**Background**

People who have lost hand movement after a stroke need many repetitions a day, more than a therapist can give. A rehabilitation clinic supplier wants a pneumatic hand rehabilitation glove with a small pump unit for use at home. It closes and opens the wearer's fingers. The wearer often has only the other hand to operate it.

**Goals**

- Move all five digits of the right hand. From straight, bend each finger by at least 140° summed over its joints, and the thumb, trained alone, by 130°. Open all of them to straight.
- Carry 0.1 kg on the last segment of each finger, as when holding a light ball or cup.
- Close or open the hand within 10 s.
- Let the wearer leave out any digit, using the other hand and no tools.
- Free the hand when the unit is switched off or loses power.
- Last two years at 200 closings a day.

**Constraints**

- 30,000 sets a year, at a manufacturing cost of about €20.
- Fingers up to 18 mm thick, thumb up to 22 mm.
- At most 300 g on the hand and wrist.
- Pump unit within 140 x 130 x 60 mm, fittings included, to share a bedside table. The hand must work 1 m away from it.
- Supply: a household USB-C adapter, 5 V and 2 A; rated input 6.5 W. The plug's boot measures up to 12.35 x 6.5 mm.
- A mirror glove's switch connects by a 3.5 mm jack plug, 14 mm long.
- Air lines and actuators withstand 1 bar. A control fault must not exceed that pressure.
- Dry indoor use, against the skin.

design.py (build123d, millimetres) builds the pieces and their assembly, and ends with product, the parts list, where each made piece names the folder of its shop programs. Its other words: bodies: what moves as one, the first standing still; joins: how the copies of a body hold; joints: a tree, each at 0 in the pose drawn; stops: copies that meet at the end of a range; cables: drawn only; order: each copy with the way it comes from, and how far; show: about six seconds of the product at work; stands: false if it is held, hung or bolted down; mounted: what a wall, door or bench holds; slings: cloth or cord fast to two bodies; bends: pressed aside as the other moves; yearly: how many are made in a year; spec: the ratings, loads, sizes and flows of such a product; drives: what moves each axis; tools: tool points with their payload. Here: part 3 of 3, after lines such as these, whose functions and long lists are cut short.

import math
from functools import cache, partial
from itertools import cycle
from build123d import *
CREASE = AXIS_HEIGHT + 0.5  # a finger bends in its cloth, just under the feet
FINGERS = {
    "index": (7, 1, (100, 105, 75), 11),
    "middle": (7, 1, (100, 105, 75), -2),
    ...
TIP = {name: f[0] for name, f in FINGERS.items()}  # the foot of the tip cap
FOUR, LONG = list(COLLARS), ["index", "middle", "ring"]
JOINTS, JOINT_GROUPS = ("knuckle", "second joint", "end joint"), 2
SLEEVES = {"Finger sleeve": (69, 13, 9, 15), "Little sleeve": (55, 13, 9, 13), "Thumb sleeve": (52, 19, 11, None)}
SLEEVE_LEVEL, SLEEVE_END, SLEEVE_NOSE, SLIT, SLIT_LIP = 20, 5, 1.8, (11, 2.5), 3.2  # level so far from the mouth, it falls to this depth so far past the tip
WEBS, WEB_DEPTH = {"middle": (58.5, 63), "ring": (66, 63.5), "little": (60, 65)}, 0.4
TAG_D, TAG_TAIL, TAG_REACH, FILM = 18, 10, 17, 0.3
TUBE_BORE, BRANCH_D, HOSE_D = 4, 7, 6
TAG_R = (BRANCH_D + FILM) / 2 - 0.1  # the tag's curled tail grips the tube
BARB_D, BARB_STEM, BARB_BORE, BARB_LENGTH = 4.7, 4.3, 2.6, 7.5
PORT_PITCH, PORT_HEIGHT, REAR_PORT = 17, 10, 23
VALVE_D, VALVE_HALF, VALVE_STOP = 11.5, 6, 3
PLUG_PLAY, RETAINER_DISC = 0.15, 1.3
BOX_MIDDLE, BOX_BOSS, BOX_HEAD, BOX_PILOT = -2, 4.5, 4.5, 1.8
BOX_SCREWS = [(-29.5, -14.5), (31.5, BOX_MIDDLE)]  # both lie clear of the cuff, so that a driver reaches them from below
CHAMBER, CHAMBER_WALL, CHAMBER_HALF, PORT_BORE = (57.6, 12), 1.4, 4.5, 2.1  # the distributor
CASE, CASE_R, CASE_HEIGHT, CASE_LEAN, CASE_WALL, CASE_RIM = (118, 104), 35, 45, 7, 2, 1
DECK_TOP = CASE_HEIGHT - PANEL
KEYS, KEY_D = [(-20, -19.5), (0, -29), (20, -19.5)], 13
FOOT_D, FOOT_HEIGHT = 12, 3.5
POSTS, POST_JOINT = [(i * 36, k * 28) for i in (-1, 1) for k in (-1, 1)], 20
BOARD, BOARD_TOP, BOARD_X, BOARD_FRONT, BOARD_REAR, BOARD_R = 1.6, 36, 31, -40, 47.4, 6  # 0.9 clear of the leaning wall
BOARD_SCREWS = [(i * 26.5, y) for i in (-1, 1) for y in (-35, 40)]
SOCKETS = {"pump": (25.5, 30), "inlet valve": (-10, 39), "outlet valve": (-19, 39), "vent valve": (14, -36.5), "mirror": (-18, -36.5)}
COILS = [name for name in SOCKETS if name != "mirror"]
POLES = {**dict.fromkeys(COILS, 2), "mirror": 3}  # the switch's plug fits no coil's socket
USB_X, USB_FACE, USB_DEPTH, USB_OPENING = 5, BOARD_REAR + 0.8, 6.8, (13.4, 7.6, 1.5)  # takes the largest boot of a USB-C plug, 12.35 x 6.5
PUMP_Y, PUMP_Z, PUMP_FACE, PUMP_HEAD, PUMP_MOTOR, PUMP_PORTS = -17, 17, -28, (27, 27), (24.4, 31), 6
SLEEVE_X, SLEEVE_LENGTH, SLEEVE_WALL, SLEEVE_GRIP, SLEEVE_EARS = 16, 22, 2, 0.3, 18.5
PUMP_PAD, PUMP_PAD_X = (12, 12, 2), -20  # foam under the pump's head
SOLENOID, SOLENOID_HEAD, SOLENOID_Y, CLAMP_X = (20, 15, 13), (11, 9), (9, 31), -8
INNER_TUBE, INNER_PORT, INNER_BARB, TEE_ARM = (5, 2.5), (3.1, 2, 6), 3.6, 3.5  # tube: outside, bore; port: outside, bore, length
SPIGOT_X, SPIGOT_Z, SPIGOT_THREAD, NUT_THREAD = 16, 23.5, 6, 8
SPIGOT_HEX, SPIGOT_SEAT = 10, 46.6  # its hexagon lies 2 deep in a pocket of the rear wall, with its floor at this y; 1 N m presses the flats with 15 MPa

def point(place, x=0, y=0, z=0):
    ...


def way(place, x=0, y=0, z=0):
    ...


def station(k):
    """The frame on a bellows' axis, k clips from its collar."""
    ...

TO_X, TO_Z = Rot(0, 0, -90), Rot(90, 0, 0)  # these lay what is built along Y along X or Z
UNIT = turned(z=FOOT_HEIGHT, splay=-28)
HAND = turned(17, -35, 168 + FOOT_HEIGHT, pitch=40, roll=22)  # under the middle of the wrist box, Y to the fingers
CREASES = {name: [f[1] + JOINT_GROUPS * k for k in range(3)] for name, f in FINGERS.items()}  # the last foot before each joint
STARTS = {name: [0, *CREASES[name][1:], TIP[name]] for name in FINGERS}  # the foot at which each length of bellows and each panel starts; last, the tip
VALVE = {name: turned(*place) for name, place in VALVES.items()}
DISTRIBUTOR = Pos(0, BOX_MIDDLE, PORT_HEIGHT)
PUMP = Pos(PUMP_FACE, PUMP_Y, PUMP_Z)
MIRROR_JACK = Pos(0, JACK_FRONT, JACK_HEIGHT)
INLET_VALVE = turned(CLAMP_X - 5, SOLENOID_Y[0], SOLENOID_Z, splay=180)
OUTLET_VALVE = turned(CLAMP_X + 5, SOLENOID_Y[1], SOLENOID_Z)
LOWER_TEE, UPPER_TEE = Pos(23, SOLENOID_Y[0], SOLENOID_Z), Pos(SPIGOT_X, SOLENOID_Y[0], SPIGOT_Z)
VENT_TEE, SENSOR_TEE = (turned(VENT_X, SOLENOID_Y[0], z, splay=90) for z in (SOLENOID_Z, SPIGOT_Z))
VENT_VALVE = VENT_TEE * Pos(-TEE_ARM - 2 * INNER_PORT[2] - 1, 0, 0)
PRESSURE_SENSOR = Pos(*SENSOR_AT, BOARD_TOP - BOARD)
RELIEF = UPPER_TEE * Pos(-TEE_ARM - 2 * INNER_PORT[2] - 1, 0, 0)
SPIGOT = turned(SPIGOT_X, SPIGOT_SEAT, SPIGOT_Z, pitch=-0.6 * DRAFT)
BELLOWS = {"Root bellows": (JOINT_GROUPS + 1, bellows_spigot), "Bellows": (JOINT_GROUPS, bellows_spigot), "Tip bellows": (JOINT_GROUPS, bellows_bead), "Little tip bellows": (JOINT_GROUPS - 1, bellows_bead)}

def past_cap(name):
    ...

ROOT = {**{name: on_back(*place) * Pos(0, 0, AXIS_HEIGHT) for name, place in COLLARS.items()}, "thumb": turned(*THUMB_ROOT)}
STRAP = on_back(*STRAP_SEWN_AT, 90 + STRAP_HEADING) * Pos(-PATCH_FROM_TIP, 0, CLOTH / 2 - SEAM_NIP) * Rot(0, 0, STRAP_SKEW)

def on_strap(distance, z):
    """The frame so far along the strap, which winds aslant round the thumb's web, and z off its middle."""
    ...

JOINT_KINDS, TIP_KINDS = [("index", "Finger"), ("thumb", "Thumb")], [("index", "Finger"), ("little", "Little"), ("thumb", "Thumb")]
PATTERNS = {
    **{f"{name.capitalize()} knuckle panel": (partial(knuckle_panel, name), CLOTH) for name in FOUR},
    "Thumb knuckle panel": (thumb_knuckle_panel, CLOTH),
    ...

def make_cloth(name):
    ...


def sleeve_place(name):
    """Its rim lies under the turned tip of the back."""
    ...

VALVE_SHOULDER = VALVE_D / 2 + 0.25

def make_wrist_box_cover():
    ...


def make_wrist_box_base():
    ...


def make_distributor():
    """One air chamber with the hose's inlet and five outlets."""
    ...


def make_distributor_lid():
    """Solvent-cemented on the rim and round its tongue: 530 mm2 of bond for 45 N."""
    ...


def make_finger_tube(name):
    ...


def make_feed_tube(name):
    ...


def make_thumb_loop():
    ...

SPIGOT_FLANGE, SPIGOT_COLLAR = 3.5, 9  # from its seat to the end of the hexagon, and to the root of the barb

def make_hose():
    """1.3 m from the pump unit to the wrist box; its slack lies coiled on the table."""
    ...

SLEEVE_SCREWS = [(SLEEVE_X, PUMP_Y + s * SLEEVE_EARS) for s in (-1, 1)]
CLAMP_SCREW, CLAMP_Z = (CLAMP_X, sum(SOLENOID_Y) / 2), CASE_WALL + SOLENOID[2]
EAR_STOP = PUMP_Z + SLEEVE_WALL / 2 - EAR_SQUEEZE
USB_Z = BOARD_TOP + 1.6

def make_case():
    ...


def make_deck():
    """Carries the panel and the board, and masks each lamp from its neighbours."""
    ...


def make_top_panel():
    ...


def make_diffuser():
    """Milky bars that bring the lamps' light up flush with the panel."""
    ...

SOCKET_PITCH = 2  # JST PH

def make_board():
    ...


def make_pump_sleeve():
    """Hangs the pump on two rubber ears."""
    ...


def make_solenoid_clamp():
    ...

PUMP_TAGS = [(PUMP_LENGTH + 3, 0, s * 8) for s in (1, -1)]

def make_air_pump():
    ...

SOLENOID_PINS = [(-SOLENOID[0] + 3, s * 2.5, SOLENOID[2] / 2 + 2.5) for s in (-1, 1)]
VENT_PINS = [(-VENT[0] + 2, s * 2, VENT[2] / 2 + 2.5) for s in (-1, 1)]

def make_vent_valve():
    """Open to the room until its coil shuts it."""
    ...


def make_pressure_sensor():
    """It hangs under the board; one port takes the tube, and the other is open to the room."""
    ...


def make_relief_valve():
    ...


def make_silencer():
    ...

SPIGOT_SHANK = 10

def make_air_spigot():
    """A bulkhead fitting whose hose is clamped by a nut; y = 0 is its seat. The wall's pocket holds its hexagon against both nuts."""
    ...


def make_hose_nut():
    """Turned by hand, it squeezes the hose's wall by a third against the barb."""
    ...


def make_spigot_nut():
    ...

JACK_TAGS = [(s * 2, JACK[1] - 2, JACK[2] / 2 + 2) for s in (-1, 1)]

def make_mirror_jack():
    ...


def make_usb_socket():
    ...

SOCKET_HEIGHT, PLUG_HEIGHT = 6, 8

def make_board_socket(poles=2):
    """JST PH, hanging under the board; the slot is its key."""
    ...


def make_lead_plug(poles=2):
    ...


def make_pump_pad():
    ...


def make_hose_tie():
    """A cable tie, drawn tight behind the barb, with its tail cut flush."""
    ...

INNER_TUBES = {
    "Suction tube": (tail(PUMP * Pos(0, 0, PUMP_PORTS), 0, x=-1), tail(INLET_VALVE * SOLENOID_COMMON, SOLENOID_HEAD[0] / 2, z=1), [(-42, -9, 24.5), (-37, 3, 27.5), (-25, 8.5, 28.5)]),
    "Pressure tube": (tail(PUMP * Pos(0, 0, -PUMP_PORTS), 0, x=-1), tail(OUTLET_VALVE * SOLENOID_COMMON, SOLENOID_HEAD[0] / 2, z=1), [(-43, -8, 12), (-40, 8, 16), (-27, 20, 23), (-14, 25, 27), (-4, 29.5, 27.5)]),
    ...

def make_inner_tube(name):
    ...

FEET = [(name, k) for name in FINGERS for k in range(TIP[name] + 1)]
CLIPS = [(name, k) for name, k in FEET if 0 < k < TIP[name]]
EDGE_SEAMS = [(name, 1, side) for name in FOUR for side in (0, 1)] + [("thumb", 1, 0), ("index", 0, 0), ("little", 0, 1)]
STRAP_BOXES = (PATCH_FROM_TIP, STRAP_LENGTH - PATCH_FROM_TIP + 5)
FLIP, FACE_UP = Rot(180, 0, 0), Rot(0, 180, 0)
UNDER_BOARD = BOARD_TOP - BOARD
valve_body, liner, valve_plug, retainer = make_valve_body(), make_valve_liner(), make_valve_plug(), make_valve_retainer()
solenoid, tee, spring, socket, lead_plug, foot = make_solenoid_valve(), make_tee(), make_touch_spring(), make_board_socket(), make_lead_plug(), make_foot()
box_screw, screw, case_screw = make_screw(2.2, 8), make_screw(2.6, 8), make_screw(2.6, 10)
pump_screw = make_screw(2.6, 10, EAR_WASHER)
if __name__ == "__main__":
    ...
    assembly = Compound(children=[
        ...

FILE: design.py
        *[HAND * place * valve_plug for place in VALVE.values()],  # Valve plug
        *[HAND * place * Pos(0, 0, -VALVE_HALF - PLUG_PLAY) * retainer for place in VALVE.values()],  # Valve retainer
        HAND * VALVE["thumb"] * Pos(0, -VALVE_SHOULDER - TAG_TAIL / 2, 0) * Pos(TAG_REACH, 0, TAG_R) * FACE_UP * make_cloth("Valve tag"),  # Valve tag-1
        HAND * make_finger_tube("index"),  # Index tube-1
        HAND * make_finger_tube("middle"),  # Middle tube-1
        HAND * make_finger_tube("ring"),  # Ring tube-1
        HAND * make_finger_tube("little"),  # Little tube-1
        HAND * make_finger_tube("thumb"),  # Thumb tube-1
        HAND * make_feed_tube("index"),  # Index feed tube-1
        HAND * make_feed_tube("middle"),  # Middle feed tube-1
        HAND * make_feed_tube("ring"),  # Ring feed tube-1
        HAND * make_feed_tube("little"),  # Little feed tube-1
        HAND * make_thumb_loop(),  # Thumb loop-1
        make_hose(),  # Hose-1
        HAND * DISTRIBUTOR * Pos(REAR_PORT, -CHAMBER[1] / 2 - BARB_LENGTH + 4.4, 0) * make_hose_tie(),  # Hose tie-1
        HAND * make_wrist_box_base(),  # Wrist box base-1
        HAND * make_wrist_box_cover(),  # Wrist box cover-1
        HAND * DISTRIBUTOR * make_distributor(),  # Distributor-1
        HAND * DISTRIBUTOR * Pos(0, 0, CHAMBER_HALF) * make_distributor_lid(),  # Distributor lid-1
        *[HAND * Pos(x, y, BOX_BOSS - 2) * FLIP * box_screw for x, y in BOX_SCREWS],  # Box screw
        UNIT * make_case(),  # Case-1
        UNIT * make_deck(),  # Deck-1
        UNIT * make_top_panel(),  # Top panel-1
        UNIT * Pos(0, 0, DECK_TOP) * make_diffuser(),  # Diffuser-1
        UNIT * Pos(0, 0, UNDER_BOARD) * make_board(),  # Board-1
        *[UNIT * Pos(x, y, BOARD_TOP) * spring for x, y in KEYS],  # Touch spring
        *[UNIT * Pos(*SOCKETS[name], UNDER_BOARD) * socket for name in COILS],  # Board socket
        *[UNIT * Pos(*SOCKETS[name], UNDER_BOARD) * lead_plug for name in COILS],  # Lead plug
        UNIT * Pos(*SOCKETS["mirror"], UNDER_BOARD) * make_board_socket(POLES["mirror"]),  # Mirror socket-1
        UNIT * Pos(*SOCKETS["mirror"], UNDER_BOARD) * make_lead_plug(POLES["mirror"]),  # Mirror plug-1
        UNIT * Pos(USB_X, USB_FACE, USB_Z) * make_usb_socket(),  # USB socket-1
        UNIT * MIRROR_JACK * make_mirror_jack(),  # Mirror jack-1
        UNIT * PUMP * make_air_pump(),  # Air pump-1
        UNIT * Pos(SLEEVE_X, PUMP_Y, PUMP_Z) * make_pump_sleeve(),  # Pump sleeve-1
        UNIT * Pos(PUMP_PAD_X, PUMP_Y, CASE_WALL) * make_pump_pad(),  # Pump pad-1
        *[UNIT * place * solenoid for place in (INLET_VALVE, OUTLET_VALVE)],  # Solenoid valve
        UNIT * Pos(*CLAMP_SCREW, CLAMP_Z) * make_solenoid_clamp(),  # Solenoid clamp-1
        *[UNIT * place * tee for place in (LOWER_TEE, UPPER_TEE, VENT_TEE, SENSOR_TEE)],  # Tee
        UNIT * VENT_VALVE * make_vent_valve(),  # Vent valve-1
        UNIT * PRESSURE_SENSOR * make_pressure_sensor(),  # Pressure sensor-1
        UNIT * RELIEF * make_relief_valve(),  # Relief valve-1
        UNIT * OUTLET_VALVE * Pos(-SOLENOID[0], 0, 0) * make_silencer(),  # Silencer-1
        UNIT * SPIGOT * make_air_spigot(),  # Air spigot-1
        UNIT * SPIGOT * make_hose_nut(),  # Hose nut-1
        UNIT * SPIGOT * Pos(0, -CASE_WALL, 0) * TO_Z * make_spigot_nut(),  # Spigot nut-1
        UNIT * make_inner_tube("Suction tube"),  # Suction tube-1
        UNIT * make_inner_tube("Pressure tube"),  # Pressure tube-1
        UNIT * make_inner_tube("Inlet valve tube"),  # Inlet valve tube-1
        UNIT * make_inner_tube("Outlet valve tube"),  # Outlet valve tube-1
        UNIT * make_inner_tube("Lower link tube"),  # Lower link tube-1
        UNIT * make_inner_tube("Vent tube"),  # Vent tube-1
        UNIT * make_inner_tube("Riser tube"),  # Riser tube-1
        UNIT * make_inner_tube("Upper link tube"),  # Upper link tube-1
        UNIT * make_inner_tube("Sensor tube"),  # Sensor tube-1
        UNIT * make_inner_tube("Relief tube"),  # Relief tube-1
        UNIT * make_inner_tube("Spigot tube"),  # Spigot tube-1
        *[UNIT * Pos(x, y, EAR_STOP) * pump_screw for x, y in SLEEVE_SCREWS],  # Pump screw
        UNIT * Pos(*CLAMP_SCREW, CLAMP_Z + 2) * screw,  # Screw-1
        *[UNIT * Pos(x, y, UNDER_BOARD) * FLIP * screw for x, y in BOARD_SCREWS],  # Screw
        *[UNIT * Pos(x, y, POST_JOINT - 2) * FLIP * case_screw for x, y in POSTS],  # Case screw
        *[UNIT * Pos(x, y, 0) * foot for x, y in POSTS],  # Foot
    ])


# ================================================================ product

CLOSING_KPA, OPENING_KPA, RELIEF_KPA = 80, -50, 90  # what the controller stops at on its highest level, and the relief valve
ORANGE, STRAP_ORANGE, BLACK = "#f7882e", "#fcb250", "#141414"


def made(name, material, finish, **words):
    return {name: {"folder": name.lower().replace(" ", "_"), "material": material, "finish": finish, **words}}


def bought_tube(name, what, material, d, finish):
    return {name: {"bought": what, "material": material, "finish": finish, "tube": d}}


def cloth_colour(name):
    return BLACK if name in ("Cuff", "Cuff binding", "Back panel", "Thumb knuckle panel", "Hook patch") or name.endswith("lining") else STRAP_ORANGE if name == "Palm strap" else ORANGE


GLOVE_TUBES = [f"{name.capitalize()} tube" for name in FINGERS] + [f"{name.capitalize()} feed tube" for name in FOUR] + ["Thumb loop"]
SEAMS = ["Box seam", "Edge seam", "Pad seam", *[f"{name.capitalize()} web seam" for name in WEBS], *[f"{kind} tip seam" for _, kind in TIP_KINDS]]
PIECES = {
    # "fabric" is fabric-faced neoprene, with smooth jersey on the lining and nylon loop on cuff and back panel, and nylon hook tape in the patches
    **{k: v for name in PATTERNS if name != "Valve tag" for k, v in made(name, "fabric", f"{cloth_colour(name)} fabric").items()},
    **{k: v for name in [*SLEEVES, "Outer strap pad"] for k, v in made(name, "fabric", f"{ORANGE} fabric").items()},
    **made("Valve tag", "PET", "white plastic", flexible=True),
    **{name: {"bought": "polyester sewing thread, Tex 45", "material": "fabric", "finish": "#8a4a14 fabric"} for name in SEAMS},
    "Cuff seam": {"bought": "polyester sewing thread, Tex 45", "material": "fabric", "finish": f"{BLACK} fabric"},
    # "LDPE" is a soft blow-moulding grade, an ethylene plastomer of 85 Shore A (E 30 MPa)
    **{k: v for name in BELLOWS for k, v in made(name, "LDPE", "black plastic", flexible=True).items()},
    **made("Inlet nipple", "HDPE", "black plastic"),
    **{k: v for name in ("Clip", "Root collar", "Tip cap") for k, v in made(name, "PA6", "black plastic", set=True).items()},
    **made("Backing plate", "PA6", "black plastic"),
    **made("Valve body", "PP", "white plastic"),
    **made("Valve liner", "rubber NBR", "black rubber"),
    **made("Valve plug", "acetal (POM)", "white plastic", set=True),
    **made("Valve retainer", "acetal (POM)", "white plastic"),
    **{k: v for name in GLOVE_TUBES for k, v in bought_tube(name, "soft polyurethane tube 4 x 7", "TPU", BRANCH_D, "black rubber").items()},
    **bought_tube("Hose", "polyurethane air hose 4 x 6, 1.3 m", "TPU", HOSE_D, "black rubber"),
    **made("Wrist box base", "ABS", "#1c1c1c plastic"),
    **made("Wrist box cover", "ABS", "#1c1c1c plastic"),
    **made("Distributor", "ABS", "black plastic"),
    **made("Distributor lid", "ABS", "black plastic"),
    "Box screw": {"bought": "TAPPING 2.2x8"},
    **made("Case", "ABS", "#fb8f48 plastic"),
    **made("Deck", "ABS", "black plastic"),
    **made("Top panel", "acrylic", "black plastic"),
    **made("Diffuser", "PC", "white plastic"),
    **made("Board", "FR4", "green plastic"),
    **made("Touch spring", "spring steel", "nickel"),
    **made("Pump sleeve", "rubber", "black rubber"),
    **made("Solenoid clamp", "ABS", "black plastic"),
    "Board socket": {"bought": "JST B2B-PH-K socket, 2 A", "material": "PA6", "finish": "white plastic"},
    "Lead plug": {"bought": "JST PHR-2 plug, 2 A", "material": "PA6", "finish": "white plastic"},
    "Mirror socket": {"bought": "JST B3B-PH-K socket, 2 A", "material": "PA6", "finish": "white plastic"},
    "Mirror plug": {"bought": "JST PHR-3 plug, 2 A", "material": "PA6", "finish": "white plastic"},
    "USB socket": {"bought": "USB-C socket GCT USB4125, 3 A", "material": "stainless steel 304", "finish": "nickel", "grams": 0.6},
    "Mirror jack": {"bought": "3.5 mm mono jack socket", "material": "PA6", "finish": "black plastic", "grams": 1},
    "Air pump": {"bought": "diaphragm air pump 370 with two ports, motor 5 V 3 W, 3 L/min, +120 to -60 kPa", "finish": "zinc steel", "grams": 62},
    "Solenoid valve": {"bought": "three-way solenoid air valve, 5 V 1.1 W, rated -70 to +120 kPa", "finish": "zinc steel", "grams": 16},
    "Vent valve": {"bought": "normally open solenoid air valve, 5 V 0.6 W, rated -70 to +120 kPa", "finish": "zinc steel", "grams": 8},
    "Pressure sensor": {"bought": "pressure sensor XGZP6899D, -100 to +100 kPa, I2C", "material": "PA6", "finish": "black plastic", "grams": 1.2},
    "Tee": {"bought": "barbed tee for 2.5 mm bore", "material": "PP", "finish": "white plastic"},
    "Relief valve": {"bought": f"air relief valve, {RELIEF_KPA} kPa", "material": "acetal (POM)", "finish": "white plastic"},
    "Silencer": {"bought": "foam air silencer for a 3.1 mm port", "material": "foam", "finish": "dark grey plastic"},
    "Air spigot": {"bought": f"bulkhead push-on fitting M6 for 4 x 6 hose, hexagon {SPIGOT_HEX}", "material": "brass C360", "finish": "nickel",
                   "threads": [{"male": True, "d": SPIGOT_THREAD, "pitch": 1, "from": [0, 0, 0], "to": [0, -SPIGOT_SHANK, 0]},
                               {"male": True, "d": NUT_THREAD, "pitch": 0.75, "from": [0, SPIGOT_FLANGE, 0], "to": [0, SPIGOT_COLLAR, 0]}]},
    "Hose nut": {"bought": "knurled clamp nut M8 x 0.75 for 4 x 6 hose", "material": "brass C360", "finish": "nickel",
                 "threads": [{"male": False, "d": NUT_THREAD, "pitch": 0.75, "from": [0, SPIGOT_FLANGE + 1, 0], "to": [0, SPIGOT_COLLAR + 1.5, 0]}]},
    "Spigot nut": {"bought": "ISO7040 M6"},
    **{k: v for name in INNER_TUBES for k, v in bought_tube(name, "silicone tube 2.5 x 5", "silicone", INNER_TUBE[0], "white rubber").items()},
    "Pump pad": {"bought": "self-adhesive foam pad 12 x 12 x 2", "material": "foam", "finish": "dark grey plastic"},
    "Hose tie": {"bought": "cable tie 2.5 x 100, nylon, 80 N", "material": "PA6", "finish": "black plastic", "flexible": True},
    "Pump screw": {"bought": "washer-head screw for plastics 2.6 x 10", "material": "cold-heading steel C10C", "finish": "zinc steel",
                   "threads": [{"male": True, "d": 2.6, "pitch": -1.17, "from": [0, 0, 0], "to": [0, 0, -10]}]},
    "Screw": {"bought": "TAPPING 2.6x8"},
    "Case screw": {"bought": "TAPPING 2.6x10"},
    "Foot": {"bought": f"FOOT {FOOT_D}x{FOOT_HEIGHT}"},
}


def xyz(vector):
    return [round(v, 4) for v in vector]


def copies(name, count, first=1):
    return [f"{name}-{k}" for k in range(first, first + count)]


def put(what, place=Pos(), travel=60, **toward):
    return {"put": what if isinstance(what, list) else [what], "from": xyz(way(place, **(toward or {"z": 1}))), "travel": travel}


def digit(name):
    """The copies of one finger: lengths of bellows, holders and plates by their stations, panels, and the rest."""
    n, title = list(FINGERS).index(name) + 1, name.capitalize()
    joint, tip = ("Thumb", 1) if name == "thumb" else ("Finger", n), ("Finger", n) if name in LONG else (title, 1)
    return {
        "bellows": [f"Root bellows-{n}" if name in FOUR else "Bellows-6", f"Bellows-{n}", "Little tip bellows-1" if name == "little" else f"Tip bellows-{min(n, len(LONG) + 1)}"],
        "holders": [f"Root collar-{n}", *[f"Clip-{i + 1}" for i, c in enumerate(CLIPS) if c[0] == name], f"Tip cap-{n}"],
        "plates": [f"Backing plate-{i + 1}" for i, c in enumerate(FEET) if c[0] == name],
        "panels": [f"{title} knuckle panel-1", "{} joint panel-{}".format(*joint), "{} tip panel-{}".format(*tip)],
        "linings": [f"{title} lining-1", "{} joint lining-{}".format(*joint), "{} tip lining-{}".format(*tip)],
        "seams": [*[[f"Edge seam-{i + 1}" for i, row in enumerate(EDGE_SEAMS) if row[:2] == (name, k)] for k in (0, 1)], ["{} tip seam-{}".format(*tip)]],
        "sleeve": "{} sleeve-{}".format(*tip), "nipple": f"Inlet nipple-{n}",
        "tube": f"{title} tube-1", "feed": "Thumb loop-1" if name == "thumb" else f"{title} feed tube-1",
        "valve": f"Valve body-{n}", "liner": f"Valve liner-{n}", "plug": f"Valve plug-{n}", "retainer": f"Valve retainer-{n}",
    }


PLUGS, BOARD_SOCKETS = [*copies("Lead plug", len(COILS)), "Mirror plug-1"], [*copies("Board socket", len(COILS)), "Mirror socket-1"]
bodies = {"frame": ["Cuff-1", "Back panel-1", "Case-1"]}
joins, joints, stops, slings, drives, tools = [], [], [], [], [], []
actuator_groups, panel_steps, holder_steps, sleeve_steps, glove_steps = [], [], [], [], []
for name in FINGERS:
    own, starts, creases, root = digit(name), STARTS[name], CREASES[name], HAND * ROOT[name]
    links = ["frame", *[f"{name} {link}" for link in ("proximal", "middle", "distal")]]
    cloth = ["Back panel-1", *own["panels"]]
    bodies.update({link: [] for link in links[1:]})
    # The cloth is shut in between each holder and the plate that is staked to it, on the holder's two studs.
    joins += [[*pair, "stake"] for pair in zip(own["holders"], own["plates"])] + [[*pair, "sew"] for pair in [*zip(cloth, cloth[1:]), *zip(own["linings"], own["panels"]), *zip(["Back panel-1" if name in FOUR else cloth[1], *own["linings"]], own["linings"])]]
    joins += [[*pair, "weld"] for pair in zip([own["nipple"], *own["bellows"]], own["bellows"])]
    for foot, (holder, plate) in enumerate(zip(own["holders"], own["plates"])):
        bodies[links[sum(foot > crease for crease in creases)]] += [holder, plate]
        holder_steps += [put(plate, root * station(foot), 10, z=-1), put(holder, root * station(foot), 15)]
    for k in range(3):
        section, cover, lining, seams = own["bellows"][k], own["panels"][k], own["linings"][k], own["seams"][k]
        bodies[links[k + 1]] += [section, cover, lining, *seams]
        sleeve_steps.append(put(lining, root * station(starts[k] + 1), 10, z=-1))
        panel_steps += [put(cover, root * station(starts[k]), 40, y=1), *[put(seam, root * station(creases[k] + 1), 10) for seam in seams]]
        joins += [[holder, section, "snap"] for holder in own["holders"][starts[k]:starts[k + 1] + 1]] + [[seam, cover, "sew"] for seam in seams]
        slings += [[what, links[k], links[k + 1]] for what in [cover, lining, *seams]]
        crease = root * station(creases[k] + 0.5) * Pos(0, 0, -CREASE) * Rot(0, FINGERS[name][3], 0)
        joints.append({"name": f"{name} {JOINTS[k]}", "type": "hinge", "on": links[k], "moves": links[k + 1], "at": xyz(crease.position), "axis": xyz(way(crease, x=-1)),
                       "range": [0, FINGERS[name][2][k]], "flexes": section})
        # On 165 mm2, less the 3 N that its folds take, a bellows pushes with 10 N in a fist at CLOSING_KPA (rated), and with 15 N straight at RELIEF_KPA (peak). At OPENING_KPA it
        # pulls with 8 N, and the folds help. The lever is CREASE; worn, a finger turns about the wearer's joints, with about 1.5 times the torque. All five take
        # 0.2 L of air to close, 5 s a stroke. One bellows moves all three joints, which are listed one by one
        drives.append({"joint": f"{name} {JOINTS[k]}", "by": [own["holders"][creases[k]], section], "rated": 0.13, "peak": 0.19, "speed": 20})
    if name in WEBS:
        web = f"{name.capitalize()} web seam-1"
        bodies[links[1]].append(web)
        joins.append([web, own["panels"][0], "sew"])
        panel_steps.append(put(web, root * station(starts[1]), 10))
    bodies[links[3]].append(own["sleeve"])
    slings.append([own["sleeve"], links[2], links[3]])
    tools.append({"on": own["sleeve"], "at": xyz(point(HAND * sleeve_place(name), 0, -past_cap(name), 2 * SLEEVE_END)), "payload_kg": 0.1})
    joins += [[own["sleeve"], own["panels"][1], "sew"], [own["sleeve"], own["panels"][2], "sew"],
              [own["tube"], own["nipple"], "press"], [own["tube"], own["valve"], "press"], [own["feed"], own["valve"], "press"], [own["feed"], "Distributor-1", "press"],
              [own["liner"], own["valve"], "press"], [own["plug"], own["retainer"], "stake"]]
    valve = HAND * VALVE[name]
    bodies[f"{name} handle"] = [own["plug"], own["retainer"]]
    joints.append({"name": f"{name} valve", "type": "hinge", "on": "frame", "moves": f"{name} handle", "at": xyz(valve.position), "axis": xyz(way(valve, z=1)),
                   "range": [-90, 0], "holds_by": [own["plug"], own["liner"]]})
    stops += [{"joint": f"{name} valve", "at": at, "between": [own["plug"], own["valve"]]} for at in (-90, 0)]

    actuator_groups += [{"group": f"{name} bellows", "steps": [{"put": own["bellows"][:1]}, *[put(own["bellows"][k], root * station(starts[k]), 20, y=1) for k in (1, 2)]]},
                        {"group": f"{name} valve", "steps": [{"put": [own["valve"]]}, put(own["liner"], valve, 15), put(own["retainer"], valve, 15, z=-1), put(own["plug"], valve, 25)]}]
    sleeve_steps.append(put(own["sleeve"], HAND * sleeve_place(name), 20))
    glove_steps[:0] = [put(f"@{name} bellows", root, 20, x=-1), put(own["nipple"], root, 10, y=-1),
                       put(own["feed"], HAND, 10, y=-1 if name == "thumb" else 1), put(f"@{name} valve", valve, 20, y=1, z=4), put(own["tube"], valve, 20)]

joins += [[a, b, "sew"] for a, b in [
    ("Cuff binding-1", "Cuff-1"), ("Back panel-1", "Cuff-1"), ("Thumb knuckle panel-1", "Cuff-1"), ("Hook patch-2", "Cuff-1"), ("Palm strap-1", "Back panel-1"), ("Outer strap pad-1", "Palm strap-1"), ("Inner strap pad-1", "Palm strap-1"),
    ("Hook patch-1", "Palm strap-1"), ("Box seam-1", "Palm strap-1"), ("Box seam-2", "Palm strap-1"), ("Pad seam-1", "Outer strap pad-1"), ("Cuff seam-1", "Cuff binding-1"), ("Wrist box base-1", "Back panel-1")]]
joins += [[a, b, "press"] for a, b in [
    ("Hose-1", "Distributor-1"), ("Hose-1", "Air spigot-1"), ("Air pump-1", "Pump sleeve-1"), ("Silencer-1", "Solenoid valve-2"),
    ("Suction tube-1", "Air pump-1"), ("Suction tube-1", "Solenoid valve-1"), ("Pressure tube-1", "Air pump-1"), ("Pressure tube-1", "Solenoid valve-2"),
    ("Inlet valve tube-1", "Solenoid valve-1"), ("Inlet valve tube-1", "Tee-1"), ("Outlet valve tube-1", "Solenoid valve-2"), ("Outlet valve tube-1", "Tee-1"),
    ("Lower link tube-1", "Tee-1"), ("Lower link tube-1", "Tee-3"), ("Vent tube-1", "Tee-3"), ("Vent tube-1", "Vent valve-1"), ("Riser tube-1", "Tee-3"), ("Riser tube-1", "Tee-4"),
    ("Sensor tube-1", "Tee-4"), ("Sensor tube-1", "Pressure sensor-1"), ("Upper link tube-1", "Tee-4"), ("Upper link tube-1", "Tee-2"),
    ("Relief tube-1", "Tee-2"), ("Relief tube-1", "Relief valve-1"), ("Spigot tube-1", "Tee-2"), ("Spigot tube-1", "Air spigot-1"),
    *zip(PLUGS, BOARD_SOCKETS)]]
joins += [[a, "Board-1", "solder"] for a in ["USB socket-1", "Pressure sensor-1", *BOARD_SOCKETS, *copies("Touch spring", 3)]]
joins += [["Valve tag-1", "Thumb loop-1", "clamp"], ["Hose tie-1", "Hose-1", "clamp"], ["Mirror jack-1", "Case-1", "snap"], ["Vent valve-1", "Case-1", "snap"],
          ["Distributor lid-1", "Distributor-1", "glue"], ["Top panel-1", "Deck-1", "glue"], *[[a, "Case-1", "glue"] for a in ["Pump pad-1", *copies("Foot", 4)]]]

# The holders are staked onto the open cloth before lining and sleeves are sewn on. Each bellows is snapped into its holders from the side, neck by neck, and then
# takes its nipple; each valve goes onto its feed tube bent upward; both are listed as one straight move. The lead plugs come on the leads of pump, valves and jack; they and
# the sensor's tube go onto the board with the top held open
order = [
    {"put": ["Case-1"]},
    put("Mirror jack-1", UNIT, 18, y=1), put("Air spigot-1", UNIT * SPIGOT, 30, y=1), put("Spigot nut-1", UNIT * SPIGOT, 18, y=-1),
    {"group": "air block", "steps": [
        {"put": ["Tee-1"]}, put("Inlet valve tube-1", UNIT, 15, x=-1), put("Solenoid valve-1", UNIT, 15, x=-1), put("Outlet valve tube-1", UNIT, 15, y=1), put("Solenoid valve-2", UNIT, 15, x=-1),
        put("Silencer-1", UNIT, 15, x=-1), put("Lower link tube-1", UNIT, 15, x=1), put("Tee-3", UNIT, 15, x=1), put("Vent tube-1", UNIT, 15, y=-1), put("Vent valve-1", UNIT, 15, y=-1),
        put("Riser tube-1", UNIT, 15, y=1), put("Tee-4", UNIT, 15, y=-1), put("Upper link tube-1", UNIT, 15, x=-1), put("Tee-2", UNIT, 15, x=-1), put("Sensor tube-1", UNIT, 15, y=-1)]},
    put("@air block", UNIT), put("Solenoid clamp-1", UNIT), put("Screw-1", UNIT), put("Relief valve-1", UNIT), put("Relief tube-1", UNIT), put("Spigot tube-1", UNIT),
    {"group": "pump", "steps": [{"put": ["Air pump-1"]}, put("Pump sleeve-1", UNIT, 40, x=1)]},
    put("Pump pad-1", UNIT), put("@pump", UNIT), put(copies("Pump screw", 2), UNIT), put("Pressure tube-1", UNIT), put("Suction tube-1", UNIT),
    {"group": "board", "steps": [{"put": ["Board-1"]}, put("USB socket-1", UNIT, 15), put(copies("Touch spring", 3), UNIT, 15), put(["Pressure sensor-1", *BOARD_SOCKETS], UNIT, 15, z=-1)]},
    {"group": "top", "steps": [
        {"put": ["Deck-1"]}, put("Diffuser-1", UNIT, 15), put("Top panel-1", UNIT, 15), put("@board", UNIT, 40, z=-1), put(copies("Screw", 4, 2), UNIT, 30, z=-1),
        put(PLUGS, UNIT, 20, z=-1)]},
    put("@top", UNIT, 40), put(copies("Case screw", 4), UNIT, 40, z=-1), put(copies("Foot", 4), UNIT, 15, z=-1),
    *actuator_groups,
    {"group": "strap", "steps": [
        {"put": ["Palm strap-1"]}, put("Outer strap pad-1", HAND * STRAP, 60, x=1), put("Inner strap pad-1", HAND * STRAP, 100, x=-1), {"put": ["Pad seam-1"], "in_place": "threaded"},
        put("Hook patch-1", HAND * on_strap(STRAP_BOXES[1], 0), 10, z=-1), *[put(f"Box seam-{k + 1}", HAND * on_strap(d, 0), 10) for k, d in enumerate(STRAP_BOXES)]]},
    {"group": "distributor", "steps": [{"put": ["Distributor-1"]}, put("Distributor lid-1", HAND, 15)]},
    {"group": "glove", "steps": [
        {"put": ["Cuff-1"]}, put("Cuff binding-1", HAND, 20, y=-1), {"put": ["Cuff seam-1"], "in_place": "threaded"}, put("Hook patch-2", HAND, 50, y=-1),
        put("Back panel-1", HAND, 60, y=1), *panel_steps, put("Wrist box base-1", HAND, 30),
        *holder_steps, *sleeve_steps, put("@distributor", HAND, 30), *glove_steps, put("Valve tag-1", HAND * VALVE["thumb"], 20, x=1), put("@strap", HAND, 100, y=1)]},
    {"group": "hose", "steps": [{"put": ["Hose-1"]}, put("Hose nut-1", UNIT * SPIGOT, 12, y=-1)]},
    put("@hose", UNIT * SPIGOT, 30, y=1), put("@glove", HAND, 60, y=1), {"put": ["Hose tie-1"], "in_place": "tied"}, put("Wrist box cover-1", HAND), put(copies("Box screw", 2), HAND, 15, z=-1),
]


def wire(points, toward, colour):
    ways = [Vector(0, 0, -1), *[(b - p).normalized() + (p - a).normalized() for a, p, b in zip(points, points[1:], points[2:])], Vector(toward)]
    return {"d": 1, "finish": f"{colour} plastic", "through": [["frame", xyz(point(UNIT, *p)), xyz(way(UNIT, *w.normalized()))] for p, w in zip(points, ways)]}


def lead(socket, slack, apart, *cores):
    """Two wires from a plug's outer poles, side by side through their slack; each core is (its last points, the way it meets its tag, colour)."""
    x, y = SOCKETS[socket]
    return [wire([Vector(x + pole * (POLES[socket] - 1) * SOCKET_PITCH / 2, y, UNDER_BOARD - PLUG_HEIGHT), *[Vector(p) + Vector(apart) * pole / 2 for p in slack], *map(Vector, last)], toward, colour)
            for pole, (last, toward, colour) in zip((-1, 1), cores)]

# One rail: 5 V from a USB-C adapter (2 A), through the 1.5 A resettable fuse F1; 1.25 A at most is drawn.
#   Pump motor, 0.6 A:       Q1 with diode D1, socket J2, red and black lead; PWM sets the speed.
#   Inlet valve, 0.22 A:     Q2 with diode D2, socket J3, two blue leads; off, the pump draws from the hose; on, from the room.
#   Outlet valve, 0.22 A:    Q3 with diode D3, socket J4, two yellow leads; off, the pump blows into the silencer; on, into the hose.
#   Vent valve, 0.12 A:      Q4 with diode D4, socket J5, two green leads; off, the hose is open to the room; on, it is shut.
#   Pressure sensor:         U2 on the board, I2C; each stroke ends at the level's pressure, CLOSING_KPA and OPENING_KPA at most, however many fingers are shut off.
#   Mirror glove's switch:   input with pull-up, three-pole socket J6, two white leads to the jack.
#   Touch keys:              three springs on the board; the power key stops pump and valves.
# Inlet and outlet valve on closes the hand, both off opens it. The vent valve drops open between strokes, on the power key and without power, and lets pressure
# and suction go. If the controller fails, the relief valve holds the line to RELIEF_KPA, three quarters of the pump's stall, and the pump draws -60 kPa at most.
# Each lead, and the sensor's tube, has the slack to be plugged in while the top is held 50 above the case.
cables = [
    *lead("pump", [(25.5, 32, 19), (25.5, 38, 15), (25.5, 42.5, 20), (27.5, 40, 27.5), (30.5, 34.5, 30.5), (31.2, 22, 30), (34.5, 9, 28.6), (36, 1, 25)], (1.3, 0, 0),
          ([(34.5, -4, 19), (34, -11, 11), point(PUMP, *PUMP_TAGS[1])], (-0.4, -0.9, -0.1), "red"),
          ([(37, -5, 23.5), (36, -13, 24.5), point(PUMP, *PUMP_TAGS[0])], (-0.8, -0.6, 0), "black")),
    *lead("vent valve", [(16, -38, 23), (23, -38.5, 19), (24.5, -36.5, 8), (29.5, -38, 5.5), (33, -38.5, 13), (39, -35.5, 19)], (0.5, -1.3, 0),
          ([(43, -30, 19.5), (42, -24.5, 19), point(VENT_VALVE, *VENT_PINS[1])], (-0.3, 0.9, -0.3), "green"),
          ([(44.8, -30.5, 19.5), (45.3, -25, 19), point(VENT_VALVE, *VENT_PINS[0])], (-0.2, 0.9, -0.3), "green")),
    *lead("inlet valve", [(-10, 42, 21), (-9.5, 42.5, 10), (-3, 42, 4.5), (8, 40, 4.5), (13, 37, 10), (11, 34.5, 16.5), (9, 26, 18.5)], (1.2, 1, 0.6),
          ([(5.5, 18, 19), point(INLET_VALVE, *SOLENOID_PINS[0])], (0, -0.9, -0.4), "blue"),
          ([(9, 16, 18.6), (7.5, 9, 18.3), point(INLET_VALVE, *SOLENOID_PINS[1])], (-0.8, -0.5, -0.3), "blue")),
    *lead("outlet valve", [(-21, 39.5, 22), (-27.5, 39, 22.5), (-30, 33, 26), (-30, 23, 30), (-25, 16, 32), (-18, 19, 32), (-14, 28, 32), (-12, 33.5, 25.5)], (0.4, 1.3, 1.1),
          ([(-14, 31, 19.5), point(OUTLET_VALVE, *SOLENOID_PINS[0])], (-0.9, -0.3, -0.2), "yellow"),
          ([(-15, 34.5, 19.3), point(OUTLET_VALVE, *SOLENOID_PINS[1])], (-0.9, -0.2, -0.3), "yellow")),
    *lead("mirror", [(-20, -37, 20), (-23.5, -36.5, 12), (-20, -36.5, 5.5), (-12, -37, 7), (-9, -37.5, 17)], (0, -1.4, 0),
          ([(-8.5, -36.5, 25.5), (-6, -36.8, 28.7), point(MIRROR_JACK, *JACK_TAGS[0])], (1, 0, 0), "white"),
          ([(-8.5, -38.8, 26), (-4, -39.8, 29.5), point(MIRROR_JACK, *JACK_TAGS[1])], (1, 0.6, -0.3), "white")),
]


def grip(**shares):
    """Each finger so far through the range of its joints."""
    return {f"{name} {joint}": round(share * FINGERS[name][2][k]) for name, share in shares.items() for k, joint in enumerate(JOINTS)}


OPEN = grip(**dict.fromkeys(FINGERS, 0))
FIST = {**grip(index=0.78, middle=0.78, ring=0.76, little=0.72), "thumb second joint": 5, "thumb end joint": 45}  # the fingertips meet the palm strap, and the thumb the index
SHUT = {f"{name} valve": -90 for name in FOUR}  # leaves the thumb to train alone

product = {
    "name": "Pneumatic hand rehabilitation glove with pump unit",
    "yearly": 30000,
    "pieces": PIECES,
    "bodies": bodies,
    "joins": joins,
    "joints": joints,
    "stops": stops,
    "slings": slings,
    "bends": [[digit("index")["sleeve"], digit("middle")["holders"][-1]]],  # in a fist the fingertips lie against each other
    "drives": drives,
    "tools": tools,
    "cables": cables,
    "order": order,
    "show": [
        {"move": FIST, "seconds": 1.5},
        {"move": OPEN, "seconds": 1.2},
        {"move": SHUT, "seconds": 0.6},
        {"move": grip(thumb=0.85), "seconds": 1.4},
        {"move": OPEN, "seconds": 1.1},
        {"move": dict.fromkeys(SHUT, 0), "seconds": 0.5},
    ],
    "stands": False,
    "mounted": ["Cuff-1"],  # the wearer's wrist holds the glove, and the pump unit stands on its feet
    "spec": {
        "grams": 450,
        "volts": 5,
        "watts": 6.5,
        "loads": [{"in": piece, "bar": 1} for piece in ("Bellows-1", "Distributor-1", "Hose-1")],
        "flows": [{"of": "air", "bar": RELIEF_KPA / 100, "in": xyz(point(UNIT * LOWER_TEE)), "out": xyz(point(HAND * ROOT[name] * station(TIP[name] - 1))),
                   "open": {f"{name} valve": 0}, "shut": {f"{name} valve": -90}, "bore": 1.8} for name in FINGERS],
    },
}
